I visited a pipeline contractor who is starting on a 36 inch trunk line: pipe of 914.4 mm to API 5L, 12.7 mm wall, up to 4 mm over or under size. Pipes lie within 15° of level. They need orbital welding sets: a guide ring that clamps round the pipe, with two motor-driven heads welding both sides of a joint at once. A feeder on the ground pushes the wire; each head must pull it. We expect 50 sets a year.

**What the heads must do**
- Travel up to 700 mm/min, all round the pipe.
- Weave over 45 mm at up to 35 mm/s, with 40 mm of powered height range.
- Set the torch by hand to 12° lead or lag and 8° tilt, each way.
- Pull wire at up to 18 m/min: 1.2 mm solid now, 0.8 to 1.6 mm later.
- Run later on rings for 16 to 48 inch pipe.

**Limits**
- 14 kg for a head with its torch cable, 35 kg for the set.
- Hard parts within 320 mm of the pipe's skin; cables may give way.
- Ring at least 130 mm from the seam's centre, because of preheat. It may be 40 K warmer than the pipe.

**Site**
- Rain, grinding dust and spatter. The umbilical drags with 50 N and snags with 100 N.
- A head goes on and off without tools. It must neither fall nor run down if power or gas fails, and must roll by hand.
- Arc voltage must stay off the carriage.

**Given**
- Water-cooled 300 A torch, 24 mm shank, 22 mm cable.
- 24 V supply, gas at 7 bar.
- Two MIL-DTL-38999 III connectors a head, shell size 13.

It is a premium tool, since a lost shift costs them more than a head. We have a general machine and sheet metal shop, with outside suppliers for castings, mouldings, gears, springs, electronics and finishing.

---

**1. What loads a head**

I budget 11.6 kg for a head with its torch cable, or 114 N. Three cases matter.
- On the pipe's side, weight pulls the head round. With its mass taken 110 mm over the skin and the bands at 493 mm radius, that is 114 × 567/493 = 131 N at the bands. The umbilical's 50 N adds up to 65 N, so the drive needs 196 N.
- Underneath, the head hangs. Arm, torch and cable share (3 kg) act about 145 mm ahead of the ring's edge, the other 8.6 kg about 75 mm behind it. Moments about the rear band put 110 N on the front band and about 4 N on the rear.
- A snag pulls at the anchor with 100 N.

**2. A ring that fits pipe of uncertain size**

A toothed ring gives positive drive. But 4 mm on diameter is 4π = 12.6 mm of circumference, so its teeth would not meet at the split. I use friction: two tracks of bought ribbed belt, glued on aluminium rails of 34 × 6 mm over 24 square cross tubes. At both splits, rails and belts end in a tongue and a fork about 30 mm long, so each roller always has a lane under it.

Two die springs of 89 N/mm, drawn down 6 mm, pull the ring shut with 2 × 89 × 6 = 1070 N. A ring 40 K warmer grows by 2.9 mm, which leaves about 560 N. With even tension and friction of 0.15 it resists 2π × 560 × 0.15 = 530 N at the skin. Both heads on one side ask for about 420 N. But the ring is drawn from one split, and friction leaves only e^(−0.15π) = 0.624 of the tension at the hinge. The grip is then 2 × 560 × (1 − 0.624) = 420 N, with no reserve. The latch must pull harder: stronger springs, or a second pair at the hinge, are to be worked out before release.

**3. Travel**

Two grooved rollers of 58 mm sit on one driven shaft, with two 28 mm idlers 168 mm behind.
- Force: 2.5 N m × 3 × 0.9 = 6.8 N m at the shaft; over 29 mm that is 235 N, against 196 N. The 39 N between them must cover the rolling losses of the wedged grooves, which is to be tested.
- Speed: 15 rpm through 54:18 teeth gives 5 rpm, or 845 mm/min on the skin at the rollers' crests. The flanks bite a little lower, so I count on about 800.
- Grip: two hooks press the driven rollers down with 400 N, of which weight and umbilical can tip off some 100 N on the pipe's side. The 40° grooves multiply friction by 1/sin 20° = 2.9, so the flanks need 196 / (300 × 2.9) = 0.23. In the wet that is to be tested.
- Shafts: of the two roller shafts, the idler's 8 mm journal is the weaker. A roller load of 260 N, 21 mm from the bearing's middle, gives 110 MPa in stainless steel.

A spring-applied brake holds the head. For rolling by hand, an index plunger frees the motor's cradle. It swings 6° on a 28 mm arm, which moves the pinion 2.9 mm, more than the 2 mm working depth of the teeth.

**4. Staying on when the gas fails**

Cylinders that hold the hooks shut would drop the head with a burst hose. So springs shut them and gas only opens them. Each spring gives 5.4 × 37 = 200 N shut and 243 N open. A 20 mm bore at 7 bar gives 220 N and cannot open it; 25 mm gives 344 N, which also covers some 45 N of return spring and seals. The rear plunger is loaded hardest: 200 × 46.5 = 9.3 N m at its axle hole gives about 160 MPa, two thirds of its yield.

Three hooks do. The rear carries almost nothing, so the rear idler corner has a plain block. A 100 N snag at the cable clip, 210 mm from the driven shaft and 115 mm over the bands, takes up to 100 × √(210² + 115²) / 168 = 143 N off the front idler roller. Underneath, weight takes about 60 N more, which uses up the 200 N. From there a lever locks the hook after 1 mm of give, while the rollers stand 2.65 mm deep in the ribs.

**5. Reaching the seam**

The seam lies 155 mm before the ring. The torch hangs on an arm of at least 20 × 18 mm; 3 kg at the torch bends the arm's end by under 0.1 mm.

Both slides use a size 12 profile rail with a rack and pinion. A screw with its motor in line would add about 90 mm to a height slide whose top already reaches 280 mm, and break the 320 mm limit. A pinion of 8 mm pitch radius turns 0.6 N m into 75 N.
- Weave: 51 mm at 42 mm/s. On a 15° slope the 3 kg pull with 8 N, so I leave out a brake.
- Height: 66 mm at 25 mm/s. Slide and torch weigh 21 N, and a brake holds them.

Lead is clamped through an arc slot, and tilt by a lever.

**6. Pulling the wire**

Ordinary pinch rolls need a reduction gear and a motor standing across the wire. I put a hollow-shaft motor round the wire instead. It spins two rollers skewed by 45°, which screw the wire forward by its own circumference each turn. At 9000 rpm, 0.8 mm wire runs at 22.6 m/min and 1.2 mm at 34. The pull before slip is estimated at 28 N.

The wire is live. Rotor, spring caps and a closed outer ring are therefore phenolic laminate, and a ceramic tube lines the motor's shaft. A laminate bush insulates the torch.

**7. Making a hundred heads a year**

- Housing: a casting would need a pattern and still have every seat milled, so it is milled from 6061 billet. Side plates, blocks and torch brackets are 6061 too.
- Deck, lid and anchor bracket: laser-cut, the last two from 5052. Reamed holes and dowel slots in the deck come from one set-up on the mill.
- Ring rails: rolled over length, because rolling leaves straight ends; these are milled off.
- Shafts and plungers: turned stainless steel. Gears and racks: 42CrMo4. Feed rollers: hardened and ground 100Cr6.
- Handles: bent steel rod.
- Bought: motors, guides, bearings, cylinders, valve, connectors, belts, torch.

**8. Leads and hoses**

Two connectors on a raised anchor take the motor and control lines; a clip beside them holds the torch cable, so a pull ends there. A board in the housing passes the lines of the three gear motors through and reads their encoders and the home sensors; the wire motor has a connector to itself. Slit bushes close the housing's cable holes once the plugs are through, and the slides' leads pass a gland in the lid. Thin tubes join one valve to the three cylinders.

**9. Order of assembly**

1. Screw rails to tubes and end bars, glue the belts, fit hinge and latch.
2. Fit weave motor, arm, sensor and board in the housing; close it with the deck and hang the idler shaft below.
3. Add side plates with drive shaft and motor cradle, then tie bar, rollers and bridges.
4. Clamp the wire drive on a handle; fit both handles.
5. Add upright, height slide and torch. Plug in the leads, then fit lid and anchor.
6. Bolt on the corner blocks with hooks and cylinders.

For service, the driven and idler rollers come off under a circlip once corner blocks and bridges are unbolted. The feed head is reached by taking out one small screw and unscrewing the sleeve.

**10. Check against the brief**

| Target | Verdict |
|---|---|
| Travel 700 mm/min | met in speed, about 800; the climb up the pipe's side with a dragging umbilical to be tested |
| Weave 45 mm, 35 mm/s | met, 51 mm at 42 mm/s |
| Height 40 mm | met, 45 mm on this pipe (33 up, 12 down) |
| Lead 12°, tilt 8° | angles met, 15° and 10°; setting by hand met for tilt, missed for lead, which needs a hex key until its clamp screw is changed for a lever |
| Wire 18 m/min | met by speed; pull to be tested |
| Wire 0.8 to 1.6 mm | met for 1.2 mm solid; missed for the rest until they have their own feed heads |
| 16 to 48 inch pipe | to be tested; on 16 inch the idler blocks keep only about 3 mm over the rails, and the head sits 7 mm lower, so the height range falls to 45 − 7 = 38 mm, which would miss the 40 mm, so there I clamp the torch 5 mm higher in its bush: 38 + 5 = 43 mm |
| 14 kg, 35 kg | met as drawn, 11.6 and about 31 kg; the changes of sections 2 and 11 may together add 35 − 31 = 4 kg to the set at most |
| Within 320 mm | met, 281 mm at the top of the stroke |
| Ring 130 mm from seam | met, 155 mm |
| Pipe ±4 mm; ring 40 K warmer | size met while ring and pipe are equally warm, as the latch draws 13 mm either way against 12.6 mm; missed for a warm ring on the smallest pipe, which needs 12.6 + 2.9 = 15.5 mm where the split closes after about 15 mm, until its gap is cut wider; grip of the warm ring not shown, for want of reserve (section 2); slip to be tested |
| Umbilical 50 N, 100 N | lift-off met by calculation, with the levers' lock; a snag on the pipe's side asks 131 + 130 = 261 N of the drive, over its rated 235 N but under the 345 N of its 10 N m peak, and friction of 261 / (266 × 2.9) = 0.34; grip in the wet to be tested |
| No fall or run-down | met for height and hooks; travel relies on the belts' grip in the wet, and weave on gearhead friction, both to be tested |
| No tools, rolls by hand | no tools: met while there is gas to open the hooks, but lifting in gloves is missed, as the handles are too tight; rolling by hand: missed, since with the motor swung out the brake is off too, and on the pipe's side the hand must hold some 130 N, and up to 196 N with the umbilical's pull, or the head runs down (section 11) |
| Rain, dust, spatter | to be tested |
| Arc voltage off the carriage | insulated by laminate, ceramic, plastic and, under the torch's head, 3 mm of air; to be tested |
| Torch, 24 V, 7 bar, connectors | met: bush for 24 mm, clip for 22 mm, 24 V motors, 344 N at 7 bar against 243 + 45 = 288 N, two connectors of shell 13 a head |
| Cost | not costed |

These weak spots stay open:
- The heads cannot pass each other. The controller keeps them 45° apart, and farther once the wire drives are moved (section 11), so one must back off before the other finishes the bottom. Whether that wait suits the contractor is still to be asked.
- The weave rack has a ledge against spatter from below, but no bellows; it gets them if grinding dust jams or wears it in the test.
- The cross tubes lie straight on the pipe, without sprung feet, so an oval pipe leaves some unsupported. What that costs in grip is to be worked out for the ovality API 5L allows, and sprung feet added if it is too much.

**11. Heads that can run away or be dropped**

Against this the model below still lacks two changes, and both hold up its release.
- Rolling by hand: the driven shaft needs a brake that comes on as the motor swings out, and lets go only while a lever at the handle is squeezed. It must hold at least 196 × 0.029 = 5.7 N m; its room and weight are to be worked out.
- Lifting: the handles are 80 mm wide inside, tight for a gloved hand, and the wire drive's clamp takes part of one, with the drive only 15 mm beside the bar. Both must be widened, and the drive set farther from its bar, until a gloved hand closes round them clear of drive and clamp, which is to be tried with gloves and adds some weight; as only about 29 mm parts the two heads' drives at 45°, the controller must then keep the heads farther apart.

design.py (build123d, millimetres) builds the pieces and their assembly, and ends with product, the parts list, where each made piece names the folder of its shop programs. Its other words: bodies: what moves as one, the first standing still; joins: how the copies of a body hold; joints: a tree, each at 0 in the pose drawn; stops: copies that meet at the end of a range; couples: gears, screws, belts and cables; springs: their two ends; cables: drawn only; order: each copy with the way it comes from, and how far; show: about six seconds of the product at work; stands: false if it is held, hung or bolted down; mounted: what a wall, door or bench holds; yearly: how many are made in a year; spec: the ratings, loads, sizes and flows of such a product; drives: what moves each axis; tools: tool points with their payload. Part 1 of 5:

FILE: design.py
"""Two orbital pipe welding heads with push-pull wire drive, on one twin-band guide ring."""

import functools
import math

from build123d import *


# A head's frame: x along the pipe from the ring's front edge, y round the pipe toward the
# driven end, z outward from the pipe's skin. Frame pieces are drawn from this datum.
REAR, FRONT = Vector(1, 0, 0), Vector(-1, 0, 0)
AHEAD, BEHIND = Vector(0, 1, 0), Vector(0, -1, 0)
UP, DOWN = Vector(0, 0, 1), Vector(0, 0, -1)
LOW = (Align.CENTER, Align.CENTER, Align.MIN)
HIGH = (Align.CENTER, Align.CENTER, Align.MAX)

# Screws and holes
PITCH = {3: 0.5, 4: 0.7, 5: 0.8, 6: 1, 8: 1.25, 10: 1.5, 12: 1.5}
CLEAR = {3: 3.4, 4: 4.5, 5: 5.5, 6: 6.6}
CAP_HEAD = {3: 5.5, 4: 7, 5: 8.5, 6: 10}
HEAD_ROOM = {3: 6, 4: 7.5, 5: 9.5, 6: 11}
DEEP = {3: 9, 4: 10, 5: 12, 6: 15}  # blind threads
KEY_SIZE = {3: 2.5, 4: 3, 5: 4, 6: 5}
LEAD_IN, SLOT_PLAY = 0.3, 0.5
SEAT_LOOSE, JOURNAL_TIGHT = 0.01, 0.005  # H7 seats, k5 journals
JOURNAL_LOOSE = 0.025  # outboard of the frame, sleeves and rollers slide on
DOWEL_D, DOWEL_L, PIN_TIGHT, PIN_LOOSE = 4, 10, 0.02, 0.03  # half of a dowel is pressed into one piece, and the other piece slides on
# Bore, outside, width and the inner ring's outside
BEARINGS = {"6800": (10, 19, 5, 12.9), "688": (8, 16, 5, 10.6), "696": (6, 15, 5, 8.9), "683": (3, 7, 3, 4.3)}
SEATS = {name: sizes[1] + SEAT_LOOSE for name, sizes in BEARINGS.items()}
# By the shaft's size. Circlips DIN 471: thickness, groove, lugs and back. Keys DIN 6885 A: width, length, depth in the shaft and in the hub
CIRCLIPS, CLIP_PLAY, CLIP_EDGE = {6: (0.7, 5.7, 2.7, 1.3), 8: (0.8, 7.6, 3.2, 1.5), 10: (1, 9.6, 3.3, 1.8)}, 0.1, 0.9
KEYS = {8: (2, 12, 1.2, 1), 10: (3, 16, 1.8, 1.4)}
PIVOT_D, FINE_PITCH = 6, {5: 0.5, 10: 1, 16: 1.5}

# Pipe and guide ring
PIPE_R, PIPE_WALL, PIPE_FROM, PIPE_TO = 457.2, 12.7, -650, 950
SEAM_X, GROOVE_W, GROOVE_DEPTH = -155, 12, 7
RING_W = 178
RING_MID = RING_W / 2
TUBE, TUBE_WALL, TUBE_L, TUBE_R = 25.4, 2, 152.4, 0.5
TUBE_STEP, TUBES_A_HALF, END_BAR_ANGLE = 14.5, 12, 85.8  # from the crown of a half
TUBE_ANGLES = [(k - (TUBES_A_HALF - 1) / 2) * TUBE_STEP for k in range(TUBES_A_HALF)]
FOOT_HOLE, FOOT_HOLE_AT = 8.5, 47  # for the adaptor feet
# At both splits, rails and bands end in a tongue and a fork, 30 mm long, so that every roller always has a lane under it.
# The latch draws them 13 mm in or out, for pipe of API 5L, 4 mm under or over size. It lies under the lower head
LATCH_ANGLE, LAP_ARC, HINGE_GAP, LATCH_GAP, LAP_PLAY, TONGUE_LEAD = 68.25, 3.6, 0.1, 1.8, 0.2, 1.5
HALF_ARC = 180 + LAP_ARC - (HINGE_GAP + LATCH_GAP) / 2
CROWN_ANGLE = (HALF_ARC - LAP_ARC + HINGE_GAP) / 2  # from the hinge
HINGE_SIDE, LATCH_SIDE = CROWN_ANGLE - END_BAR_ANGLE, 180 - CROWN_ANGLE - END_BAR_ANGLE  # from each split to its end bars
RAIL_W, RAIL_T, RAIL_SCREW_X, BAR_SCREW_ASIDE, BAR_SCREW_SUNK = 34, 6, 18.5, 6.5, 0.15
RAIL_BREAK = 0.4  # the ring is carried by its rails, whose long edges are broken
RAIL_IN = PIPE_R + TUBE + 0.15
RAIL_OUT = RAIL_IN + RAIL_T
RAIL_SCREW_AT = RING_MID - RAIL_SCREW_X
RIBS, RIB_PITCH, RIB_H, RIB_TIP, RIB_FLANK, BAND_T = 5, 4.7, 3, 1.4, 20, 7  # ribbed belt, profile PL
RIB_ROOT = RIB_TIP + 2 * RIB_H * math.tan(math.radians(RIB_FLANK))
BAND_X = RIBS * RIB_PITCH / 2  # a band is glued against a fence, flush with its rail's outer edge
TONGUE = (RIB_PITCH + LAP_PLAY / 2, 3 * RIB_PITCH - LAP_PLAY / 2)  # under the second and third rib
AXIS_HEIGHT = RAIL_OUT + BAND_T
ROLLER_SEAT = RAIL_OUT + BAND_T - 2.65  # where the rollers' crests lie when their flanks wedge
# The hinge bolt ends 39 mm from the ring's middle, 4 mm inside of drive wheel and idler blocks whichever way round the ring is put on
LEAF_L, LEAF_H, LEAF_W, LEAF_HOLES, KNUCKLE_R, HINGE_AT = 31, 16, 22, (10, 24), 5, 494  # hinge and latch
LUG_L, LUG_W, DRAW_BOLT_L, DRAW_BOLT_AT, DRAW_BOLT_ASIDE, WASHER_T = 58, 26, 170, 486.5, 21, 1.6
DRAW_SPRING_D, DRAW_SPRING_BORE, DRAW_SPRING_FITTED = 16, 8, 26
HEAD_ANGLES = (67, -11)

# Tractor frame
DECK_Z, DECK_T, DECK_BACK, TAIL_Y = 56, 6, 0.5, -132
BASE_Z = DECK_Z + DECK_T
BOX_X, BOX_Y, BOX_TOP, BOX_R, BOX_WALL, LID_T = (36, 126), (-102, 34), 128, 4.5, 4, 3
STEP_X, STEP_TOP = 150, 118
NOSE_X, NOSE_Y, FLOOR_Z, FLOOR_T = -8, (-55, 13), 99, 5
CEILING_Z = FLOOR_Z - FLOOR_T
SHELF_X, SHELF_Z = 12, 76
PLATE_T = 8
FRONT_PLATE_X, REAR_PLATE_X = BOX_X[0] - PLATE_T, STEP_X - PLATE_T
TUNNEL_X, TUNNEL_Y, BAY_X, BAY_Y, POCKET_R = (-4, 144), (-50, 9), (44, 134), (-90, -56), 5.5
CARRIAGE_BAY_X, RAIL_WAY_Y, WINDOW_Y, WINDOW_Z = 25, -17, (-30, 8), 90
LID_SCREWS = [(x, y) for x in (BOX_X[0] + 6, BOX_X[1] - 6) for y in (BOX_Y[0] + 6, BOX_Y[1] - 6)]
# The lid is drawn down on a rim, and squeezes a foam gasket by 30%; deck and switch plate are bedded on sealant
RIM_W, REBATE_Z, GASKET_T, GASKET_PLAY, SCREW_CORNER = 1.2, BOX_TOP - 1.4, 2, 0.1, 8
DECK_SCREWS = [(x, y) for x in (56, 122) for y in (-96, 22)]
# Of each pair of dowels in the deck and the side plates, one stands in a reamed hole, and the other in a slot that points at it
DECK_DOWELS, DOWEL_FLOAT = [(70, 22), (108, -96)], 1
PLATE_SCREWS, PLATE_DOWELS = [(25, 73.5), (25, 85.5)], [(25, 66.5), (25, 92.5)]
PLATE_BELLY = [(141, 79), (139, 64), (100, 42), (70, 42), (52, BASE_Z), (18, BASE_Z)]
FRONT_PLATE_TOP = [(18, 99), (56, 111), (116, 111)]
REAR_PLATE_TOP = [(18, 97), (34, 97), (48, 78), (76, 78), (80, 118), (104, 118), (107, 92), (122, 92)]
SWITCH_AT, SWITCH_SCREW_AT = (24, -78), 16
GLAND_AT, LEAD_HOLE_AT, SWITCH_WAY_AT, FLOOR_HOLE_AT = (2, 108), (60, 116), (-78, 87), (115, -70)
GLAND_HOLE, BUSH_HOLE = 14, 12  # the plugs, 13 and 11 mm across their corners, pass these; split bushes then close them
# The leads of both slides pass the lid in a gland M16 x 1.5, whose slit insert seals and grips each of them
LID_GLAND_AT, LID_GLAND_D, LID_GLAND_HOLE, LID_GLAND_BORE, LID_GLAND_STUD, LID_GLAND_H, INSERT_L, GLAND_NUT_H = (109, 2), 16, 16.2, 12, 8, 12, 7, 4
LID_LEADS, LID_LEAD_AT = [(3.4, 0), (3.4, 120), (3, 240)], 2.6  # each one's size, and its angle in the insert
LEAD_HOLE_D, PLUG_DEEP, PILLAR_DEEP, PLATE_DEEP = 6.8, 7, 7, 10
TIE_BAR_AT, TIE_BAR_W, TIE_BAR_T, TIE_BAR_LEAN, TIE_BAR_SUNK = (128, 74), 22, 12, -8, 5
TIE_BAR_HOLES = [(s * 6.5, -1.5) for s in (-1, 1)]
TIE_BAR_L = REAR_PLATE_X - BOX_X[0]
HANDLE_D, HANDLE_SPAN, HANDLE_H, HANDLE_R, HANDLE_DEEP = 8, 88, 52, 14, 12
HANDLE_X, TAIL_HANDLE_AT = 86, (78, -124)
VALVE_AT, VALVE_SIZE, VALVE_SCREWS, VALVE_STROKE = (101, 98), (32, 26, 28), [(-8, 8), (8, -8)], 4
BOARD_AT, BOARD_L, BOARD_W, BOARD_T, STANDOFF_H = (76, -33), 64, 106, 1.6, 8
BOARD_HOLES = [(x, y) for x in (-27, 27) for y in (-48, 48)]
BOARD_PLUGS = {"J1": (24, 35), "J2": (-18, 34), "J3": (8, 12), "J4": (8, 29), "J5": (24, 3), "J6": (8, 44), "J7": (18, -37), "J8": (24, 19)}
PLUG_Z = FLOOR_Z + STANDOFF_H + BOARD_T + 8

# Travel drive
DRIVE_Y, DRIVE_R, DRIVE_SHAFT_D, IDLER_Y, IDLER_R, IDLER_SHAFT_D, ROLLER_W = 85, 29, 12, -83, 14, 10, 25
DRIVE_Z = math.sqrt((ROLLER_SEAT + DRIVE_R) ** 2 - DRIVE_Y**2) - PIPE_R
IDLER_Z = math.sqrt((ROLLER_SEAT + IDLER_R) ** 2 - IDLER_Y**2) - PIPE_R
BLOCK_X, FAR_BLOCK_X = -4, 205  # inner faces of the front corner blocks and of the rear clamp
END_BLOCK_X = RING_W - BLOCK_X
# Each shaft runs in two bearings. Its front roller guides the head; the rear one floats on its key, and finds its band
SHOULDERS, BEARING_W, END_FLOAT, ROLLER_FLOAT = (35.5, REAR_PLATE_X), BEARINGS["6800"][2], 0.1, 0.5
ROLLER_XS = (BAND_X, RING_W - BAND_X)
DRIVE_JOURNAL, IDLER_JOURNAL, COLLAR_WALL, COLLAR_PLAY, WHEEL_BORE = BEARINGS["6800"][0], BEARINGS["688"][0], 1.25, 0.1, 12.03
COLLAR_L = SHOULDERS[0] - BEARING_W - BAND_X - ROLLER_W / 2
IDLER_BLOCK_L, IDLER_BLOCK_W, IDLER_BLOCK_DROP, IDLER_BLOCK_HOLE, IDLER_SEAT_DEPTH = 16, 36, 10.5, 13, 13.5
IDLER_SCREW_AT, IDLER_SCREW_SUNK, IDLER_DOWEL_AT = 11, 3.7, 4.5
TRAVEL_MODULE, TRAVEL_PINION_TEETH, WHEEL_TEETH = 1, 18, 54
TRAVEL_CENTRES = TRAVEL_MODULE * (TRAVEL_PINION_TEETH + WHEEL_TEETH) / 2
MESH_ANGLE, BACKLASH, PINION_ROOM, WHEEL_ROOM = 125, 0.06, 33, 59
CRADLE_X, CRADLE_R, CRADLE_PIVOT, CRADLE_GUIDE, CRADLE_CATCH, CRADLE_BOSS, CLUTCH_SWING = 126, 20, 28, 27, 38, 6, 6
CRADLE_H = REAR_PLATE_X - CRADLE_X
CATCH_D, CATCH_PIN, CATCH_HOLE, CATCH_TRAVEL, CATCH_THREAD, CATCH_GAP, CATCH_HEX = 10, 5, 5.05, 5, 17, 0.3, 6  # index plunger M10 x 1, good for 250 N; the mesh puts 120 N on it
# The three gear motors have one spigot and one length of shaft; the pinions' teeth lie next to the gearhead, and their hubs beyond
SPIGOT_D, MOTOR_SHAFT_L, MOTOR_WALL, FLAT_DEPTH, FLAT_PLAY = 18, 19, 5, 0.5, 0.03
PINION_FROM, GEAR_FACE, PINION_HUB_L, PINION_HUB_WALL = 6.5, 7, 5.5, 3
TRAVEL_MOTOR_D, TRAVEL_PCD, TRAVEL_SHAFT_D = 32, 26, 8
TRAVEL_MOTOR_L, ENCODER_L = 87, 23  # a gearhead of 43 mm, a short motor, and brake and encoder at the end
SLIDE_MOTOR_D, SLIDE_PCD, SLIDE_SHAFT_D, WEAVE_MOTOR_L, HEIGHT_MOTOR_L, WEAVE_SLEEVE_L = 30, 24, 6, 88, 92, 52
WHEEL_HUB_D, WHEEL_HUB_L, WHEEL_PIN_D = 22, 10, 4
WHEEL_X = CRADLE_X + PINION_FROM - WHEEL_HUB_L

# Clamps: origin on the shaft at the block's inner face, x toward the ring, z outward
BLOCK_T, WIDE_W, SLIM_W, BLOCK_TOP, END_BLOCK_T, EAR_Y, EAR_Z = 30, 42, 40, 36, 20, -39.5, 22
BLOCK_FOOT_R, NOSE_DROP, NOSE_W = PIPE_R + 24, 15, 20
TIE_AT, TIE_SPAN, TIE_D, TIE_SUNK, PILOT, PILOT_PLAY = (-27, 29.5), 10.5, 11, 2, 1, 0.1  # each end of a tie sits in a pocket
TIE_BOLTS = [(TIE_AT[0] + s * TIE_SPAN / 2, TIE_AT[1]) for s in (-1, 1)]
BRIDGE_L, BRIDGE_Z, BRIDGE_SUNK, BLOCK_SUNK = FRONT_PLATE_X - BLOCK_X, (18, 30), 4.5, 4  # over the idler rollers
LEG_L, LEG_Z, ARCH_R = 12, 7, IDLER_R + 1
BRIDGE_SCREWS, BLOCK_SCREWS = [(s * 5.5, 24.5) for s in (-1, 1)], [(s * 15, 11.5) for s in (-1, 1)]
CYLINDER_W, CYLINDER_H, CYLINDER_BOLTS, CYLINDER_STROKE, CYLINDER_FLOOR, CYLINDER_CAP = 40, 31, [(-10, 15), (10, -15)], 10, 6, 4
CYLINDER_BORE, CYLINDER_ROD, CYLINDER_LIP_D, CYLINDER_LIP_T = 25, 10, 21, 1.5
PLUNGER_D, PLUNGER_TAIL, PLUNGER_HEAD, PLUNGER_SUNK, PLUNGER_PLAY, SPRING_BORE, CLAMP_STROKE = 14, 7, 12, 3, 0.05, 22, 8
CLAMP_SPRING_D, CLAMP_WIRE, CLAMP_COILS, CLAMP_FITTED, CLAMP_FREE = 21, 2.3, 8, 38, 75
SPRING_FLOOR = BLOCK_TOP - PLUNGER_SUNK - PLUNGER_HEAD - CLAMP_FITTED
AXLE_D, AXLE_FIT_D, AXLE_PLAY, NOTCH_UP, NOTCH_WALL, LAND_DOWN, FLARE = 10, 8, 0.1, 7, 4, 2.7, 1  # notch and land from the shut axle's centre
HOOK_R, HOOK_X, HOOK_W = RAIL_IN - BEARINGS["696"][1] / 2, -0.5, BEARINGS["696"][2]  # two bearings side by side, one on each lane of the laps
SHORT_REACH, LONG_REACH = HOOK_X - BLOCK_X + BLOCK_T / 2, FAR_BLOCK_X + BLOCK_T / 2 - RING_W + HOOK_X
# A lever through each plunger's head turns the hook, shows where it stands, and locks it. Its bolt springs into a keyhole of the block
# only when the hook is home, and then lets it give 1 mm, less than half the depth of the ribs. Pushed in, its neck follows the gate down and aside
LEVER_Z, LEVER_PUSH = BLOCK_TOP - PLUNGER_SUNK - PLUNGER_HEAD / 2, 4.5
BOLT_D, BOLT_L, NECK_D, KNOB_AT, KNOB_D, KNOB_L = 8, 14, 4, 31, 12, 6
KEYHOLE_W, KEYHOLE_Z, GATE_W, GATE_Z, GATE_FLOOR = 8.2, (LEVER_Z - 0.9, LEVER_Z + 2.1), 5, LEVER_Z - CLAMP_STROKE, 7
KEEPER_AT, KEEPER_SUNK, KEEPER_DEEP = 3, 0.5, 14  # a set screw through a slot in the bolt ends its travel both ways
LEVER_SPRING_D, LEVER_WIRE, LEVER_COILS, LEVER_FITTED, LEVER_FREE = 7, 0.5, 4, 8.5, 16  # 4 to 7 N

# Weave and height slides
WEAVE_STROKE, HEIGHT_STROKE = 51, 66
GUIDE_L, GUIDE_W, GUIDE_H, GUIDE_HOLES = 120, 12, 8, (-50, -25, 0, 25, 50)  # miniature profile rail, size 12
CARRIAGE_L, CARRIAGE_W, CARRIAGE_H = 45.4, 27, 13
CARRIAGE_HOLES = [(a, b) for a in (-10, 10) for b in (-10, 10)]
DATUM = 2  # the shoulders that rails are pushed against
SLIDE_MODULE, PINION_TEETH = 0.8, 20
RACK, RACK_L, RACK_GAPS, RACK_HOLE = 8, 100, 31, 45.5
RACK_PITCH = math.pi * SLIDE_MODULE
MESH_HEIGHT = RACK - SLIDE_MODULE + SLIDE_MODULE * PINION_TEETH / 2  # from the rack's back to the pinion's axis
RACK_FROM_MOTOR = PINION_FROM + GEAR_FACE / 2
STOP_D, STOP_L, STOP_SUNK, STOP_ASIDE = 4, 12, 5, 10
ARM_X, ARM_Y, ARM_WIDE_Y, ARM_WIDE_FROM, ARM_Z = (-100, 112), (-19, 1), 7, -30, (63, CEILING_Z - CARRIAGE_H)
WEAVE_GUIDE_AT, WEAVE_CARRIAGE_X = (52, -9), 54
WEAVE_MOTOR_AT, SHADE_FROM = (11, ARM_Y[0] - MESH_HEIGHT, 87), (-66, -39)
# The home sensor sees a flag of its own through the whole rear half of the stroke, so that its one edge is the middle
WEAVE_SENSOR_AT, SENSOR_GAP, SENSOR_ROOM, SENSOR_DEEP, FLAG_L, FLAG_W, FLAG_HOLE = (116, -27), 0.6, 6, 7, 32, 12, 8
FLAG_X = WEAVE_SENSOR_AT[0] - FLAG_L / 2
WEAVE_RACK_Z, TUNNEL_Z = WEAVE_MOTOR_AT[2] - RACK_FROM_MOTOR, WEAVE_MOTOR_AT[2] - MOTOR_WALL
WEAVE_STOPS = [WEAVE_CARRIAGE_X + s * (CARRIAGE_L + WEAVE_STROKE + STOP_D) / 2 for s in (-1, 1)]
ARM_SCREWS = [(-14, 72), (-4, 72)]
UPRIGHT_T, UPRIGHT_Y, UPRIGHT_TOP, WEB_R, WEB_FOOT = 7, (-28, ARM_Y[1] + MOTOR_WALL), 186, 17, 24
UPRIGHT_X = ARM_X[0] - UPRIGHT_T
LEDGE_L, LEDGE_T, UPRIGHT_SUNK = 8, 7, 4
HEIGHT_MOTOR_AT = (-84, ARM_Y[1], 149)
HEIGHT_GUIDE_Y, HEIGHT_GUIDE_Z, HEIGHT_SENSOR_Z = -13, 147, 121  # the sensor sees the lower stop pin over the top 3 mm of the stroke
HEIGHT_SENSOR_GAP = 0.4  # closer than at the flag, as the pin's end is a small target
HEIGHT_STOPS = [HEIGHT_GUIDE_Z + s * (CARRIAGE_L + HEIGHT_STROKE + STOP_D) / 2 for s in (-1, 1)]
HEIGHT_RACK_AT = (HEIGHT_MOTOR_AT[0] - MESH_HEIGHT, HEIGHT_MOTOR_AT[1] + RACK_FROM_MOTOR, HEIGHT_MOTOR_AT[2])
SLIDE_FLOOR_X, SLIDE_FRONT_T, SLIDE_T, SLIDE_WALL = UPRIGHT_X - CARRIAGE_H, 6, 18, 4
SLIDE_X = SLIDE_FLOOR_X - SLIDE_FRONT_T
SLIDE_Y, SLIDE_Z, SLIDE_R, SLIDE_EDGE = (-60, 32), (78, 246), 8, 4
HOOD_T, HOOD_Z, RIB_W, RIB_TOP, SPARE_HOLES = 32, 211, 9, 202, (158, 224, 235)

# Torch and its brackets
TORCH_Y, TORCH_D, TIP_Z, NOZZLE_Z, NOZZLE_L, TORCH_HEAD_H, CABLE_ASIDE = -14, 24, 13, 15, 55, 13, -27
SWIVEL_Y, SWIVEL_Z, SWIVEL_PIVOT_Z, SWIVEL_SLOT_R, LEAD_LAG = (-9, 28), (134, 198), 146, 38, 15
SWIVEL_X = SLIDE_X - PLATE_T
SWIVEL_SCREWS = (141, 166)
SWIVEL_HOLES = [SWIVEL_PIVOT_Z + k * SWIVEL_SLOT_R for k in (-1, 0, 1)]  # the lower pair is for a ring on adaptor feet
SLOTTED_T, TILT_Z, TILT_STOP_R, TILT, TILT_HOLE = 5, 118, 13, 10, 6.1
SLOTTED_OUTLINE = [(-178, 108), (-140, 108), (SLIDE_X, 132), (SLIDE_X, 174), (-144, 180), (-144, 246), (-178, 246)]
SLOTS, SLOT_W = [(-168, 192, 224), (-155, 192, 236), (-158, 146, 164)], 4
LEVER_TURN = (125, 50)
CLAMP_W, CLAMP_EAR_Y, CLAMP_NECK_Y, CLAMP_Z, CLAMP_NECK_Z, CLAMP_SCREW_AT, SLIT = 36, -42, 8, (88, 130), 104, (-35.5, 109), 3
BUSH_D, BUSH_FLANGE_D, BUSH_FLANGE_T = 30, 35, 3

# Wire drive: z from its front face to the rear, the wire WIRE_OFF from its axis toward +x
WIRE_OFF, DRIVE_THREAD, DRIVE_PITCH, THREAD_DEPTH, RELIEF_D, RELIEF_L = 8, 68, 1.5, 0.8, 65.6, 3
SLEEVE_D, SLEEVE_L, SLEEVE_BAND_D, SLEEVE_BAND_L, LIP_D, LIP_T = 74, 92, 75.5, 18, 62, 3.8
BULKHEAD_Z, BULKHEAD_T, SHELL_D, SHELL_BORE, SHELL_END = 80, 6, 72, 62, 168
SHELL_BAND_D, SHELL_BAND_Z, SHELL_REAR_D = 80, (128, 150), 76
PAD_Z, PAD_L, PAD_AT, PAD_SCREWS = 106, 22, 34.5, [(2, -6), (2, 6)]
CAP_D, CAP_KNURL_L, CAP_L, CAP_END_D, CAP_WALL, CAP_SPIGOT_L, CAP_LEAD_AT = 75, 14, 26, 52, 10, 10, (-4, 14)
CAP_SCREW_ANGLES = (0, 120, 240)
END_PLATE_D, END_PLATE_Z, END_PLATE_T, LINER_D, LINER_BUSH_D = 65, 4, 6, 6, 8
SIGHT_SLOTS, SIGHT_L, SIGHT_W, SLEEVE_SCREW_ANGLE = [(16, 180), (13, 305)], 13, 2.5, 285  # how far from the wire, and which way
PILLARS = [(26.5 * math.cos(math.radians(a)), 26.5 * math.sin(math.radians(a))) for a in (105, 133, 210)]
PILLAR_L = BULKHEAD_Z - END_PLATE_Z - END_PLATE_T
WIRE_MOTOR_D, WIRE_MOTOR_L, WIRE_MOTOR_PCD, WIRE_SHAFT_D, WIRE_SHAFT_L = 42, 70, 30, 8, 22
WIRE_ENCODER_D, WIRE_ENCODER_L = 30, 14
# A closed ring of laminate covers all that is at arc voltage; it turns 2.2 mm clear of the sleeve, and nothing can be screwed out of it
ROTOR_Z, ROTOR_D, ROTOR_L, ROTOR_HUB_D, ROTOR_HUB_L, ROTOR_RING_D, SKEW = 36, 41, 28, 28, 12, 46, 45
ROTOR_BORE_END, WIRE_WAY_D, SHAFT_WAY_D, ROLLER_ROOM = 25, 3, 4, 12
RING_BORE, RING_LEAD, RING_SCREW_DEEP = ROTOR_D + 0.05, 1.2, 8.5
GUIDE_TUBE_L, GUIDE_TUBE_BORE, INLET_WAY_D = 121, 2.4, 2
# Two waisted rollers centre the wire and bear on 7 mm of it, between two ceramic eyelets. Like the contact tip, the feed head is changed
# with the wire, from 0.8 to 1.6 mm, and has lighter springs for cored wire; only that for solid wire of 1.2 mm is drawn
WIRE_D, WIRE_LIFT, WAIST_D, WAIST_L, SHIM_D, SHIM_T = 1.2, 0.1, 9, 5, 4.5, 0.2
FEED_ROLLER_AT, FEED_ROLLER_W, FEED_ROLLER_BORE = (WAIST_D + WIRE_D) / 2 - WIRE_LIFT, 2 * BEARINGS["683"][2], BEARINGS["683"][1] - JOURNAL_TIGHT
EYELET_BORE, EYELET_L, EYELET_FLANGE_D, EYELET_FLANGE_T, EYELET_ROOM, EYELET_SUNK = 1.4, 5, 5, 1, 6, 3
CARRIER_L, CARRIER_W, CARRIER_H, CARRIER_R, CARRIER_SEAT, CARRIER_PLAY, ROLLER_PIN_L = 14, 12.5, 10.6, 3, 2.5, 0.05, 12
CARRIER_LIFT, YOKE_T, YOKE_PLAY = 0.5, 2.5, 0.3
# Two weights beyond the wire balance each carrier, so that its pinch is the same at every speed
WEIGHT_AT, WEIGHT_D, WEIGHT_FROM, WEIGHT_L, WEIGHT_STEM_D = 12, 6.5, 6, 10, 3
SPRING_D, SPRING_WIRE, SPRING_FITTED, SPRING_FREE, SPRING_COILS, SPRING_SUNK = 8.3, 1.3, 7.3, 9.5, 2, 1.3  # 98 N on the wire
SPRING_CAP_D, SPRING_CAP_SKIRT, SPRING_CAP_PLAY, DOME_R = 14, 3, 0.1, 20
SPRING_CAP_T = RING_BORE / 2 - CARRIER_SEAT - CARRIER_H + SPRING_SUNK - SPRING_FITTED
SADDLE_W, SADDLE_PAD_T, SADDLE_BAR_AT, SADDLE_AHEAD, JAW_L, JAW_T, JAW_SCREW = 24, 12, 24.5, 18, 18, 10, 7.5
WIRE_DRIVE_AT = [(65, -7), (99, 156)]  # for each head: the saddle's place on the handle, and the way the drive leans

# Cable anchor: origin on top of its post
POST_AT, POST_D, POST_SPAN, POST_H, ANCHOR_T, ANCHOR_BEND, ANCHOR_R = (138, -85), 14, 22, 46, 4, 67, 6
ANCHOR_X, ANCHOR_Y, ANCHOR_FLANGE, ANCHOR_CORNER = (-42, 29), (-68, 20), 44, 10
CONNECTOR_X, CONNECTOR_UP, CONNECTOR_D, CONNECTOR_HOLE, CONNECTOR_SCREW = (-24, 11), 26, 22.2, 23.4, 11.5  # MIL-DTL-38999 series III, shell 13
FLANGE_HOLES = [(a * CONNECTOR_SCREW, b * CONNECTOR_SCREW) for a in (-1, 1) for b in (-1, 1)]
CLIP_AT, CLIP_ASIDE, TORCH_CABLE_D = (20, -40), 22, 22
ANCHOR_TURN, PLUG_OUTSIDE = (0, 140), ((True, False), (True, True))

# The free loops of each head's cables and hoses
LOOPS = [
    {"torch": [(-164, -41, 210), (-140, -57, 263), (-96, -85, 280), (-34, -130, 250), (16, -131, 243), (38, -122, 246), (110, -59, 226), (158, -61, 195), (181, -94, 166)],
     "umbilical": [(165, -182, 117), (103, -245, 92), (87, -323, 18)],
     "liner": [(-72, 204, 119), (-114, 178, 128), (-129, 100, 157), (-136, 40, 188), (-150, 2, 195)],
     "conduit": [(315, 189, 180), (402, 150, 192), (412, 95, 190), (335, 15, 163), (235, -62, 138), (185, -135, 130)],
     "wire motor": [(192, 170, 136), (193, 129, 170), (190, 78, 172), (155, 30, 154), (140, -40, 147), (119, -76, 146), (106, -115, 145), (98, -158, 145), (80, -210, 140), (90, -252, 144)],
     "control": [(204, 24, 110), (236, 72, 122), (246, 77, 150), (212, 20, 202), (165, -50, 232)],
     "wire supply": [(122, -90, 214), (148, -62, 190)],
     "control supply": [(135, -240, 152), (108, -225, 135), (112, -185, 130), (140, -165, 132)],
     "gas": [(108, 96, 113), (120, 70, 145), (122, 22, 172), (138, -45, 156), (160, -105, 150)]},
    {"torch": [(-157, -42, 202), (-140, -48, 256), (-92, -56, 306), (-9, -64, 323), (61, -77, 291), (86, -86, 230), (100, -67, 174)],
     "umbilical": [(165, 20, 146), (189, 89, 135), (189, 167, 90)],
     "liner": [(-68, -125, 205), (-128, -58, 258), (-160, -24, 243), (-160, -14, 195)],
     "conduit": [(305, -180, 162), (388, -140, 184), (428, -70, 195), (410, 50, 200), (320, 130, 165), (200, 140, 115)],
     "wire motor": [(228, -175, 136), (245, -110, 145), (280, -30, 150), (282, 18, 152)],
     "control": [(205, 17, 108), (233, 54, 115), (244, 59, 138)],
     "wire supply": [(165, -94, 208), (138, -88, 189), (120, -58, 182)],
     "control supply": [(138, -68, 212), (112, -68, 205)],
     "gas": [(102, 96, 122), (74, 97, 167), (45, 62, 220), (72, 0, 270), (88, -35, 215), (108, -32, 172)]},
]


# ---------------------------------------------------------------- features

def frame(origin, z_dir, x_dir=None):
    return Plane(origin=origin, z_dir=z_dir, x_dir=x_dir).location


def polar(radius, angle):
    return radius * math.cos(math.radians(angle)), radius * math.sin(math.radians(angle))


def middle(span):
    return (span[0] + span[1]) / 2


def length(span):
    return span[1] - span[0]


def drill(points, out, d, depth):
    """Holes into the face that looks toward out."""
    with Locations(*[frame(p, out) for p in points]):
        Cylinder(d / 2, depth, align=HIGH, mode=Mode.SUBTRACT)


def tap(points, out, size, depth):
    """Blind threads, drilled three pitches deeper. A thread that goes through is drawn by drill."""
    drill(points, out, size, depth)
    drill(points, out, size - PITCH[size], depth + 3 * PITCH[size])


def counterbore(points, out, size, sunk, depth):
    drill(points, out, CLEAR[size], depth)
    drill(points, out, HEAD_ROOM[size], sunk)


def mouth(points, out, d, width):
    with Locations(*[frame(p, out) for p in points]):
        Cone(d / 2, d / 2 + width, width, align=HIGH, mode=Mode.SUBTRACT)


def countersink(points, out, size, depth, sunk=0):
    drill(points, out, CLEAR[size], depth)
    mouth(points, out, CLEAR[size], (2.24 * size - CLEAR[size]) / 2 + sunk)


def dowel_holes(points, out):
    drill(points, out, DOWEL_D - PIN_TIGHT, DOWEL_L / 2 + 1)


def seat(points, out, d, depth):
    """A fitting bore with its lead-in."""
    drill(points, out, d, depth)
    mouth(points, out, d, LEAD_IN)


def panel(xs, ys, radius=0):
    with BuildSketch(mode=Mode.PRIVATE) as sketch:
        with Locations((middle(xs), middle(ys))):
            RectangleRounded(length(xs), length(ys), radius) if radius else Rectangle(length(xs), length(ys))
    return sketch.sketch


def outline(points, radius=0):
    with BuildSketch(mode=Mode.PRIVATE) as sketch:
        Polygon(*points, align=None)
        if radius:
            fillet(sketch.vertices(), radius)
    return sketch.sketch


def stadium(span, width):
    with BuildSketch(mode=Mode.PRIVATE) as sketch:
        SlotCenterToCenter(span, width)
    return sketch.sketch


def raise_up(sketch, start, end, plane=Plane.XY, mode=Mode.ADD):
    """Extrudes a sketch between two heights over a plane."""
    extrude(plane.offset(start) * sketch, amount=end - start, dir=plane.z_dir, mode=mode)


def turn(profile, arc=360):
    """Revolves (radius, z) corners about z."""
    revolve(Plane.XZ * outline(profile), Axis.Z, arc)


def arc_slot(centre, radius, start, end, width):
    with BuildSketch(mode=Mode.PRIVATE) as sketch:
        with BuildLine() as path:
            CenterArc(centre, radius, start, end - start)
        SlotArc(path.edges()[0], width)
    return sketch.sketch


def stop_slot(centre, radius, start, end, pin):
    """An arc slot with play across it, whose ends meet a pin at these angles."""
    short = math.degrees((SLOT_PLAY / 2 - 0.05) / radius)
    return arc_slot(centre, radius, start + short, end - short, pin + SLOT_PLAY)


def gear_outline(module, teeth):
    """Involute teeth of 20 degrees, the first on +x."""
    pitch = module * teeth / 2
    base, tip, root = pitch * math.cos(math.radians(20)), pitch + module, pitch - 1.25 * module

    def involute(r):
        pressure = math.acos(min(base / r, 1))
        return math.degrees(math.tan(pressure) - pressure)

    def half(r):
        return 90 / teeth - math.degrees(BACKLASH / 2 / pitch) + involute(pitch) - involute(r)

    start = max(base, root)
    with BuildSketch(mode=Mode.PRIVATE) as sketch:
        with BuildLine():
            for k in range(teeth):
                at = k * 360 / teeth
                for side in (-1, 1):
                    ThreePointArc(*[polar(r, at + side * half(r)) for r in (start, (start + tip) / 2, tip)])
                    if start > root:
                        Line(polar(root, at + side * half(start)), polar(start, at + side * half(start)))
                CenterArc((0, 0), tip, at - half(tip), 2 * half(tip))
                CenterArc((0, 0), root, at + half(start), 360 / teeth - 2 * half(start))
        make_face()
    return sketch.sketch


def ribbed(radius, centre):
    """Corners of the five grooves in a roller, in rising z."""
    corners = []
    for k in range(RIBS):
        z = centre + (k - (RIBS - 1) / 2) * RIB_PITCH
        top, bottom = (RIB_PITCH - RIB_TIP) / 2, (RIB_PITCH - RIB_ROOT) / 2
        corners += [(radius, z - top), (radius - RIB_H, z - bottom), (radius - RIB_H, z + bottom), (radius, z + top)]
    return corners


# ---------------------------------------------------------------- frames that several pieces share

def radial_frame(x, y, z):
    return Pos(x, y, z) * Rot(-math.degrees(math.atan2(y, z + PIPE_R)), 0, 0)


def spot(place, x=0, y=0, z=0):
    return (place * Pos(x, y, z)).position


def tie_frame(block, x):
    """On a tie's middle line, so far from its block; z toward the frame."""
    return block * frame((x, *TIE_AT), REAR, AHEAD)


WIDE_FRONT = radial_frame(BLOCK_X, DRIVE_Y, DRIVE_Z)
WIDE_REAR = radial_frame(FAR_BLOCK_X, DRIVE_Y, DRIVE_Z) * Rot(0, 0, 180)
SLIM_FRONT = radial_frame(BLOCK_X, IDLER_Y, IDLER_Z)
SLIM_REAR = radial_frame(END_BLOCK_X, IDLER_Y, IDLER_Z) * Rot(0, 0, 180)
SHORT_GAP, LONG_GAP = FRONT_PLATE_X - BLOCK_X, FAR_BLOCK_X - STEP_X
IDLER_BLOCKS = [Pos(SHOULDERS[0] - BEARING_W + IDLER_SEAT_DEPTH, IDLER_Y, IDLER_Z),
                Pos(SHOULDERS[1] + BEARING_W + END_FLOAT - IDLER_SEAT_DEPTH, IDLER_Y, IDLER_Z) * Rot(0, 0, 180)]
WIDE_AXIS_R, SLIM_AXIS_R = ROLLER_SEAT + DRIVE_R, ROLLER_SEAT + IDLER_R
TO_MOTOR = Vector(0, *polar(1, MESH_ANGLE))
CRADLE = frame(Vector(CRADLE_X, DRIVE_Y, DRIVE_Z) + TO_MOTOR * TRAVEL_CENTRES, REAR, -TO_MOTOR)
TIE_BAR = Pos(RING_MID, *TIE_BAR_AT) * Rot(TIE_BAR_LEAN, 0, 0)
CHEEK = spot(Rot(0, 0, LATCH_SIDE), PIPE_R + TUBE, LUG_W / 2).Y  # from the split to a lug's outer cheek
ANCHOR_FACE = Pos(0, ANCHOR_Y[0], ANCHOR_T + ANCHOR_R) * Rot(-ANCHOR_BEND, 0, 0) * Pos(0, 0, -ANCHOR_R)
ACROSS = Plane(origin=(0, 0, 0), x_dir=REAR, z_dir=BEHIND)  # sketches in x and z, raised toward -y


# ---------------------------------------------------------------- guide ring

def lap_ends():
    """Cuts a rail or a band to a tongue at its start, and a fork at its end."""
    beside, fork = [(-1, TONGUE[0]), (TONGUE[1], RAIL_W + 1)], (TONGUE[0] - LAP_PLAY, TONGUE[1] + LAP_PLAY)
    for start, lane in ((-1, beside[0]), (-1, beside[1]), (HALF_ARC - LAP_ARC, fork)):
        revolve(Rot(0, 0, start) * (Plane.XZ * panel((RAIL_IN - 1, AXIS_HEIGHT + 1), lane)), Axis.Z, LAP_ARC + 1, mode=Mode.SUBTRACT)


def rail_holes():
    """Frames of the countersinks over the tubes, and of those over the end bars; z outward."""
    def at(angle, aside=0):
        return Rot(0, 0, HALF_ARC / 2 + angle) * frame((RAIL_OUT, aside, RAIL_SCREW_X), REAR, UP)

    return [at(angle) for angle in TUBE_ANGLES], [at(a * END_BAR_ANGLE, b * BAR_SCREW_ASIDE) for a in (-1, 1) for b in (-1, 1)]


def make_ring_rail():
    """z from its outer edge."""
    with BuildPart() as rail:
        turn([(RAIL_IN, 0), (RAIL_OUT, 0), (RAIL_OUT, RAIL_W), (RAIL_IN, RAIL_W)], HALF_ARC)
        chamfer(rail.edges().filter_by(GeomType.CIRCLE), RAIL_BREAK)
        lap_ends()
        chamfer(rail.edges().filter_by(Axis.X).filter_by_position(Axis.Y, -0.01, 0.01).filter_by_position(Axis.X, 0, RAIL_OUT), TONGUE_LEAD)
        for places, size, sunk in zip(rail_holes(), (4, 5), (0, BAR_SCREW_SUNK)):  # the band covers these screws
            for place in places:
                countersink([place.position], Plane(place).z_dir, size, 2 * RAIL_T, sunk)
    return rail.part


def make_cross_tube():
    with BuildPart() as tube:
        with BuildSketch():
            RectangleRounded(TUBE, TUBE, TUBE_R)
            Rectangle(TUBE - 2 * TUBE_WALL, TUBE - 2 * TUBE_WALL, mode=Mode.SUBTRACT)
        extrude(amount=TUBE_L / 2, both=True)
        drill([(TUBE / 2, 0, s * RAIL_SCREW_AT) for s in (-1, 1)], REAR, CLEAR[4], 2 * TUBE_WALL)
        drill([(TUBE / 2, 0, s * FOOT_HOLE_AT) for s in (-1, 1)], REAR, FOOT_HOLE, TUBE)
    return tube.part


def end_bar_holes():
    """Two screws from each rail, and those of a leaf or a lug."""
    return [(TUBE / 2, y, s * z) for s in (-1, 1) for y, z in [(-BAR_SCREW_ASIDE, RAIL_SCREW_AT), (BAR_SCREW_ASIDE, RAIL_SCREW_AT), *[(0, z) for z in LEAF_HOLES]]]


def make_end_bar():
    with BuildPart() as bar:
        with BuildSketch():
            RectangleRounded(TUBE, TUBE, TUBE_R)
        extrude(amount=TUBE_L / 2, both=True)
        tap(end_bar_holes(), REAR, 5, DEEP[5])
    return bar.part


def from_end_bar(side, radius, aside=0):
    """A point given from a split's plane, as seen from the top of the end bar at that angle."""
    at = spot(Rot(0, 0, -side), radius, aside)
    return at.X - PIPE_R - TUBE, at.Y


def make_hinge_leaf():
    pin = from_end_bar(HINGE_SIDE, HINGE_AT)
    with BuildPart() as leaf:
        with BuildSketch(Plane.XY.offset(0.1)) as side:
            Polygon((0, LEAF_W / 2), (0, -LEAF_W / 2), (pin[0] - KNUCKLE_R, pin[1] - KNUCKLE_R), (LEAF_H, pin[1] - KNUCKLE_R), (LEAF_H, LEAF_W / 2), align=None)
            fillet(side.vertices().sort_by(Axis.Y)[:2], 4)
        extrude(amount=LEAF_L)
        drill([(*pin, LEAF_L + 1)], UP, 5.2, LEAF_L + 1)
        counterbore([(LEAF_H, 0, z) for z in LEAF_HOLES], REAR, 5, 6, LEAF_H)
    return leaf.part


def draw_bolt_holes():
    return [Vector(*from_end_bar(LATCH_SIDE, DRAW_BOLT_AT, CHEEK), s * DRAW_BOLT_ASIDE) for s in (-1, 1)]


def make_latch_lug():
    lean = LEAF_H * math.tan(math.radians(LATCH_SIDE))
    with BuildPart() as lug:
        with BuildSketch():  # both cheeks stand parallel to the split
            Polygon((0, LUG_W / 2), (0, -LUG_W / 2), (LEAF_H, -LUG_W / 2 - lean), (LEAF_H, LUG_W / 2 - lean), align=None)
        extrude(amount=LUG_L / 2, both=True)
        drill(draw_bolt_holes(), Vector(*polar(1, 90 - LATCH_SIDE)), CLEAR[6], 2 * LUG_W)
        counterbore([(LEAF_H, 0, s * LEAF_HOLES[0]) for s in (-1, 1)], REAR, 5, 6, LEAF_H)
    return lug.part


# ---------------------------------------------------------------- tractor

def housing_plan(shelf_x):
    return outline([(shelf_x, BOX_Y[0]), (STEP_X, BOX_Y[0]), (STEP_X, BOX_Y[1]), (BOX_X[0], BOX_Y[1]), (BOX_X[0], NOSE_Y[1]),
                    (NOSE_X, NOSE_Y[1]), (NOSE_X, NOSE_Y[0]), (shelf_x, NOSE_Y[0])], BOX_R)


def bridge_feet(block):
    return [spot(block, BRIDGE_L, *at) for at in BRIDGE_SCREWS]


def post_feet():
    return [(POST_AT[0], POST_AT[1] + s * POST_SPAN / 2, STEP_TOP) for s in (-1, 1)]


def inset(span, by):
    return span[0] + by, span[1] - by


def board_bay():
    """Its corners are left for the lid's screws."""
    with BuildSketch(mode=Mode.PRIVATE) as sketch:
        for x, y in ((0, SCREW_CORNER), (SCREW_CORNER, 0)):
            add(panel(inset(BOX_X, BOX_WALL + x), inset(BOX_Y, BOX_WALL + y), POCKET_R))
    return sketch.sketch


def lid_rebate(play=0):
    return panel(inset(BOX_X, RIM_W + play), inset(BOX_Y, RIM_W + play), POCKET_R - play)

def make_housing():
    motor_x, motor_y, motor_z = WEAVE_MOTOR_AT
    with BuildPart() as housing:
        raise_up(housing_plan(FRONT_PLATE_X), BASE_Z, SHELF_Z)
        raise_up(housing_plan(SHELF_X), SHELF_Z, FLOOR_Z)
        raise_up(panel((BOX_X[0], STEP_X), BOX_Y, BOX_R), FLOOR_Z, STEP_TOP)
        raise_up(panel(BOX_X, BOX_Y, BOX_R), STEP_TOP, BOX_TOP)
        # Board bay, and the rebate of the lid's gasket
        raise_up(board_bay(), FLOOR_Z, BOX_TOP, mode=Mode.SUBTRACT)
        raise_up(lid_rebate(), REBATE_Z, BOX_TOP, mode=Mode.SUBTRACT)
        # Tunnel of the cross arm; the wall of its higher part is the carriage's datum
        raise_up(panel(TUNNEL_X, TUNNEL_Y, POCKET_R), BASE_Z, TUNNEL_Z, mode=Mode.SUBTRACT)
        raise_up(panel(TUNNEL_X, (RAIL_WAY_Y, TUNNEL_Y[1]), POCKET_R), BASE_Z, CEILING_Z, mode=Mode.SUBTRACT)
        raise_up(panel((CARRIAGE_BAY_X, TUNNEL_X[1]), (WEAVE_GUIDE_AT[1] - CARRIAGE_W / 2, TUNNEL_Y[1]), POCKET_R), BASE_Z, CEILING_Z, mode=Mode.SUBTRACT)
        for y, z in ((WINDOW_Y[0], TUNNEL_Z), (RAIL_WAY_Y, WINDOW_Z)):
            raise_up(panel((NOSE_X - 1, TUNNEL_X[0] + 2 * POCKET_R), (y, WINDOW_Y[1])), BASE_Z, z, mode=Mode.SUBTRACT)
        # Wiring bay, switch pocket, and the rear plate's rebate
        raise_up(panel(BAY_X, BAY_Y, POCKET_R), BASE_Z, CEILING_Z, mode=Mode.SUBTRACT)
        raise_up(panel((SWITCH_AT[0] - 8, SWITCH_AT[0] + 8), (SWITCH_AT[1] - 11, SWITCH_AT[1] + 11), POCKET_R), SHELF_Z + 4, FLOOR_Z, mode=Mode.SUBTRACT)
        raise_up(panel((REAR_PLATE_X, STEP_X + 10), (NOSE_Y[1], BOX_Y[1] + 10), BOX_R), BASE_Z, FLOOR_Z, mode=Mode.SUBTRACT)
        # Weave motor, carriage and sensor
        drill([(motor_x, motor_y, FLOOR_Z)], UP, SLIDE_MOTOR_D + 1, FLOOR_Z - motor_z)
        seat([WEAVE_MOTOR_AT], UP, SPIGOT_D + 0.1, MOTOR_WALL)
        drill([(motor_x + s * SLIDE_PCD / 2, motor_y, motor_z) for s in (-1, 1)], UP, CLEAR[3], MOTOR_WALL)
        drill([(WEAVE_CARRIAGE_X + a, WEAVE_GUIDE_AT[1] + b, FLOOR_Z) for a, b in CARRIAGE_HOLES], UP, CLEAR[3], FLOOR_T)
        drill([(*WEAVE_SENSOR_AT, FLOOR_Z)], UP, 5, SENSOR_DEEP)
        drill([(*WEAVE_SENSOR_AT, TUNNEL_Z)], DOWN, SENSOR_ROOM, FLOOR_Z - SENSOR_DEEP - TUNNEL_Z)
        # Fixings
        tap([(BOARD_AT[0] + x, BOARD_AT[1] + y, FLOOR_Z) for x, y in BOARD_HOLES], UP, 3, PILLAR_DEEP)
        tap([(x, y, REBATE_Z) for x, y in LID_SCREWS], UP, 3, DEEP[3])
        tap([(SWITCH_AT[0], SWITCH_AT[1] + s * SWITCH_SCREW_AT, FLOOR_Z) for s in (-1, 1)], UP, 3, DEEP[3])
        tap(post_feet(), UP, 5, DEEP[5])
        tap([(x, y, BASE_Z) for x, y in DECK_SCREWS], DOWN, 4, 11)
        dowel_holes([(x, y, BASE_Z) for x, y in DECK_DOWELS], DOWN)
        for x, out, block in ((BOX_X[0], FRONT, SLIM_FRONT), (REAR_PLATE_X, REAR, SLIM_REAR)):
            tap([(x, y, z) for y, z in PLATE_SCREWS], out, 5, PLATE_DEEP)
            dowel_holes([(x, y, z) for y, z in PLATE_DOWELS], out)
            tap(bridge_feet(block), out, 4, DEEP[4])
        # Cable ways
        drill([(STEP_X, *GLAND_AT)], REAR, GLAND_HOLE, STEP_X - BOX_X[1] + BOX_WALL + 1)
        drill([(LEAD_HOLE_AT[0], BOX_Y[1], LEAD_HOLE_AT[1])], AHEAD, BUSH_HOLE, BOX_WALL + 1)
        drill([(SHELF_X, *SWITCH_WAY_AT)], FRONT, 6, PLUG_DEEP)
        drill([(SHELF_X, *SWITCH_WAY_AT)], FRONT, 6 - PITCH[6], BAY_X[0] - SHELF_X + 1)
        drill([(*FLOOR_HOLE_AT, FLOOR_Z)], UP, 8.5, FLOOR_T)
    return housing.part


def idler_block_holes(back):
    return [tuple(spot(block, -back, s * IDLER_BLOCK_HOLE))[:2] for block in IDLER_BLOCKS for s in (-1, 1)]


def deck_dowel_pairs():
    """Hole and slot for the housing, and for each idler block."""
    places = DECK_DOWELS + idler_block_holes(IDLER_DOWEL_AT)
    return [sorted(places[k:k + 2], key=lambda at: at[1]) for k in range(0, len(places), 2)]


def tail_handle_feet():
    return [(TAIL_HANDLE_AT[0] + s * HANDLE_SPAN / 2, TAIL_HANDLE_AT[1]) for s in (-1, 1)]


def make_deck():
    front, rear = FRONT_PLATE_X + DECK_BACK, STEP_X - DECK_BACK  # the bridges bear on the housing alone
    with BuildPart() as deck:
        raise_up(outline([(front, TAIL_Y), (rear, TAIL_Y), (rear, BOX_Y[1]), (BOX_X[0], BOX_Y[1]), (BOX_X[0], NOSE_Y[1]),
                          (NOSE_X, NOSE_Y[1]), (NOSE_X, NOSE_Y[0]), (front, NOSE_Y[0])], 3), 0, DECK_T)
        countersink([(x, y, 0) for x, y in DECK_SCREWS + tail_handle_feet()], DOWN, 4, DECK_T)  # flush, to pass over small rings
        drill([(x, y, DECK_T) for x, y in idler_block_holes(IDLER_SCREW_AT)], UP, 4, DECK_T)
        for hole, slot in deck_dowel_pairs():
            drill([(*hole, DECK_T)], UP, DOWEL_D + PIN_LOOSE, DECK_T)
            toward_hole = Plane(origin=slot, x_dir=Vector(hole) - Vector(slot), z_dir=UP)
            raise_up(stadium(DOWEL_FLOAT, DOWEL_D + PIN_LOOSE), 0, DECK_T, toward_hole, Mode.SUBTRACT)
    return deck.part


def make_lid():
    with BuildPart() as lid:
        raise_up(panel(BOX_X, BOX_Y, BOX_R), 0, LID_T)
        countersink([(x, y, LID_T) for x, y in LID_SCREWS], UP, 3, LID_T)
        drill([(*LID_GLAND_AT, LID_T)], UP, LID_GLAND_HOLE, LID_T)
    return lid.part


def make_lid_gasket():
    """Closed-cell EPDM, as thick as it is cut."""
    with BuildPart() as gasket:
        raise_up(lid_rebate(GASKET_PLAY), 0, GASKET_T)
        raise_up(board_bay(), 0, GASKET_T, mode=Mode.SUBTRACT)
        drill([(x, y, GASKET_T) for x, y in LID_SCREWS], UP, CLEAR[3], GASKET_T)
    return gasket.part


def make_switch_plate():
    with BuildPart() as plate:
        raise_up(panel((-11, 11), (-21, 21), 3), 0, LID_T)
        drill([(0, s * SWITCH_SCREW_AT, LID_T) for s in (-1, 1)], UP, CLEAR[3], LID_T)
        drill([(0, 0, LID_T)], UP, 6.2, LID_T)
    return plate.part


def side_plate_holes(x, inward, seat_depth, tie):
    """What both side plates have; x is the inner face, and tie a frame on the outer one."""
    seat([(x, DRIVE_Y, DRIVE_Z)], inward, SEATS["6800"], seat_depth)
    drill([(x, DRIVE_Y, DRIVE_Z)], inward, 16, PLATE_T)
    drill([(x, y, z) for y, z in PLATE_SCREWS], inward, CLEAR[5], PLATE_T)
    hole, slot = [Vector(x, y, z) for y, z in PLATE_DOWELS]
    drill([hole], inward, DOWEL_D + PIN_LOOSE, PLATE_T)
    toward_hole = Plane(origin=slot, x_dir=hole - slot, z_dir=-inward)
    raise_up(stadium(DOWEL_FLOAT, DOWEL_D + PIN_LOOSE), 0, PLATE_T, toward_hole, Mode.SUBTRACT)
    counterbore([spot(TIE_BAR, x - RING_MID, *at) - inward * PLATE_T for at in TIE_BAR_HOLES], -inward, 4, TIE_BAR_SUNK, PLATE_T)
    raise_up(stadium(TIE_SPAN, TIE_D + PILOT_PLAY), 0, PILOT, Plane(tie), Mode.SUBTRACT)
    drill([spot(tie, s * TIE_SPAN / 2) for s in (-1, 1)], -inward, 5, PLATE_T)


def make_front_plate():
    with BuildPart() as plate:
        raise_up(outline(FRONT_PLATE_TOP + PLATE_BELLY, 4.5), FRONT_PLATE_X, BOX_X[0], Plane.YZ)
        side_plate_holes(BOX_X[0], REAR, BOX_X[0] - SHOULDERS[0] + BEARING_W, tie_frame(WIDE_FRONT, SHORT_GAP))
        drill([(BOX_X[0], VALVE_AT[0] + y, VALVE_AT[1] + z) for y, z in VALVE_SCREWS], REAR, CLEAR[3], PLATE_T)
    return plate.part


def make_rear_plate():
    with BuildPart() as plate:
        raise_up(outline(REAR_PLATE_TOP + PLATE_BELLY, 4.5), REAR_PLATE_X, STEP_X, Plane.YZ)
        side_plate_holes(REAR_PLATE_X, FRONT, BEARING_W + END_FLOAT, tie_frame(WIDE_REAR, LONG_GAP))
        drill([spot(CRADLE, 0, y, CRADLE_H) for y in (-CRADLE_PIVOT, CRADLE_GUIDE)], FRONT, 5, PLATE_T)
        drill([spot(CRADLE, 0, CRADLE_CATCH, CRADLE_H)], FRONT, CATCH_D, PLATE_T)
    return plate.part


def make_tie_bar():
    with BuildPart() as bar:
        Box(TIE_BAR_L, TIE_BAR_W, TIE_BAR_T)
        for out in (FRONT, REAR):
            tap([out * TIE_BAR_L / 2 + Vector(0, *at) for at in TIE_BAR_HOLES], out, 4, DEEP[4] + 1)
        drill([(HANDLE_X - RING_MID + s * HANDLE_SPAN / 2, 0, TIE_BAR_T / 2) for s in (-1, 1)], UP, CLEAR[4], TIE_BAR_T)
    return bar.part


def make_handle():
    half = HANDLE_SPAN / 2
    with BuildPart() as handle:
        with BuildLine(Plane.XZ) as path:
            FilletPolyline((-half, 0), (-half, HANDLE_H), (half, HANDLE_H), (half, 0), radius=HANDLE_R)
        with BuildSketch():
            with Locations((-half, 0)):
                Circle(HANDLE_D / 2)
        sweep(path=path.wire())
        tap([(s * half, 0, 0) for s in (-1, 1)], DOWN, 4, HANDLE_DEEP)
    return handle.part


def make_idler_block():
    top = DECK_Z - IDLER_Z
    with BuildPart() as block:
        raise_up(panel((-IDLER_BLOCK_W / 2, IDLER_BLOCK_W / 2), (-IDLER_BLOCK_DROP, top), 1), -IDLER_BLOCK_L, 0, Plane.YZ)
        seat([(0, 0, 0)], REAR, SEATS["688"], IDLER_SEAT_DEPTH)
        drill([(0, 0, 0)], REAR, 13, IDLER_BLOCK_L)
        counterbore([(-IDLER_SCREW_AT, s * IDLER_BLOCK_HOLE, -IDLER_BLOCK_DROP) for s in (-1, 1)], DOWN, 4, IDLER_SCREW_SUNK, top + IDLER_BLOCK_DROP)
        dowel_holes([(-IDLER_DOWEL_AT, s * IDLER_BLOCK_HOLE, top) for s in (-1, 1)], UP)
    return block.part


def clip_grooves(journal):
    """The inner and the outer wall of the groove at each end of a roller shaft."""
    width = CIRCLIPS[journal][0] + CLIP_PLAY
    front, rear = ROLLER_XS[0] - ROLLER_W / 2, ROLLER_XS[1] + ROLLER_W / 2 + ROLLER_FLOAT
    return (front, front - width), (rear, rear + width)


def roller_shaft(journal, body):
    """Along z, with a keyway toward +x under each roller."""
    tight, loose, groove = (journal + JOURNAL_TIGHT) / 2, (journal - JOURNAL_LOOSE) / 2, CIRCLIPS[journal][1] / 2
    key, key_l, sunk, _ = KEYS[journal]

    def half(walls, shoulder, outward):
        (inner, outer), step = walls, shoulder + outward * (BEARING_W - LEAD_IN)
        tip = outer + outward * CLIP_EDGE
        return [(0, tip), (loose - LEAD_IN, tip), (loose, tip - outward * LEAD_IN), (loose, outer), (groove, outer), (groove, inner), (loose, inner),
                (loose, step), (tight, step - outward * LEAD_IN), (tight, shoulder), (body / 2, shoulder)]

    front, rear = map(half, clip_grooves(journal), SHOULDERS, (-1, 1))
    turn(front + rear[::-1])
    for z in ROLLER_XS:
        raise_up(stadium(key_l - key, key), 0, key, Plane(frame((journal / 2 - sunk, 0, z), REAR, UP)), Mode.SUBTRACT)


def make_idler_shaft():
    with BuildPart() as shaft:
        roller_shaft(IDLER_JOURNAL, IDLER_SHAFT_D)
    return shaft.part


def make_drive_shaft():
    with BuildPart() as shaft:
        roller_shaft(DRIVE_JOURNAL, DRIVE_SHAFT_D)
        drill([(DRIVE_SHAFT_D, 0, WHEEL_X + WHEEL_HUB_L / 2)], REAR, WHEEL_PIN_D - PIN_TIGHT, 2 * DRIVE_SHAFT_D)
    return shaft.part


def roller(radius, journal):
    """Origin in its middle."""
    bore, half, (key, _, _, keyway) = journal / 2, ROLLER_W / 2, KEYS[journal]
    with BuildPart() as wheel:
        turn([(bore, LEAD_IN - half), (bore + LEAD_IN, -half), (radius - 0.5, -half), (radius, 0.5 - half), *ribbed(radius, 0),
              (radius, half - 0.5), (radius - 0.5, half), (bore + LEAD_IN, half), (bore, half - LEAD_IN)])
        raise_up(panel((0, bore + keyway), (-key / 2, key / 2)), -half, half, mode=Mode.SUBTRACT)
    return wheel.part


def make_drive_roller():
    return roller(DRIVE_R, DRIVE_JOURNAL)


def make_idler_roller():
    return roller(IDLER_R, IDLER_JOURNAL)
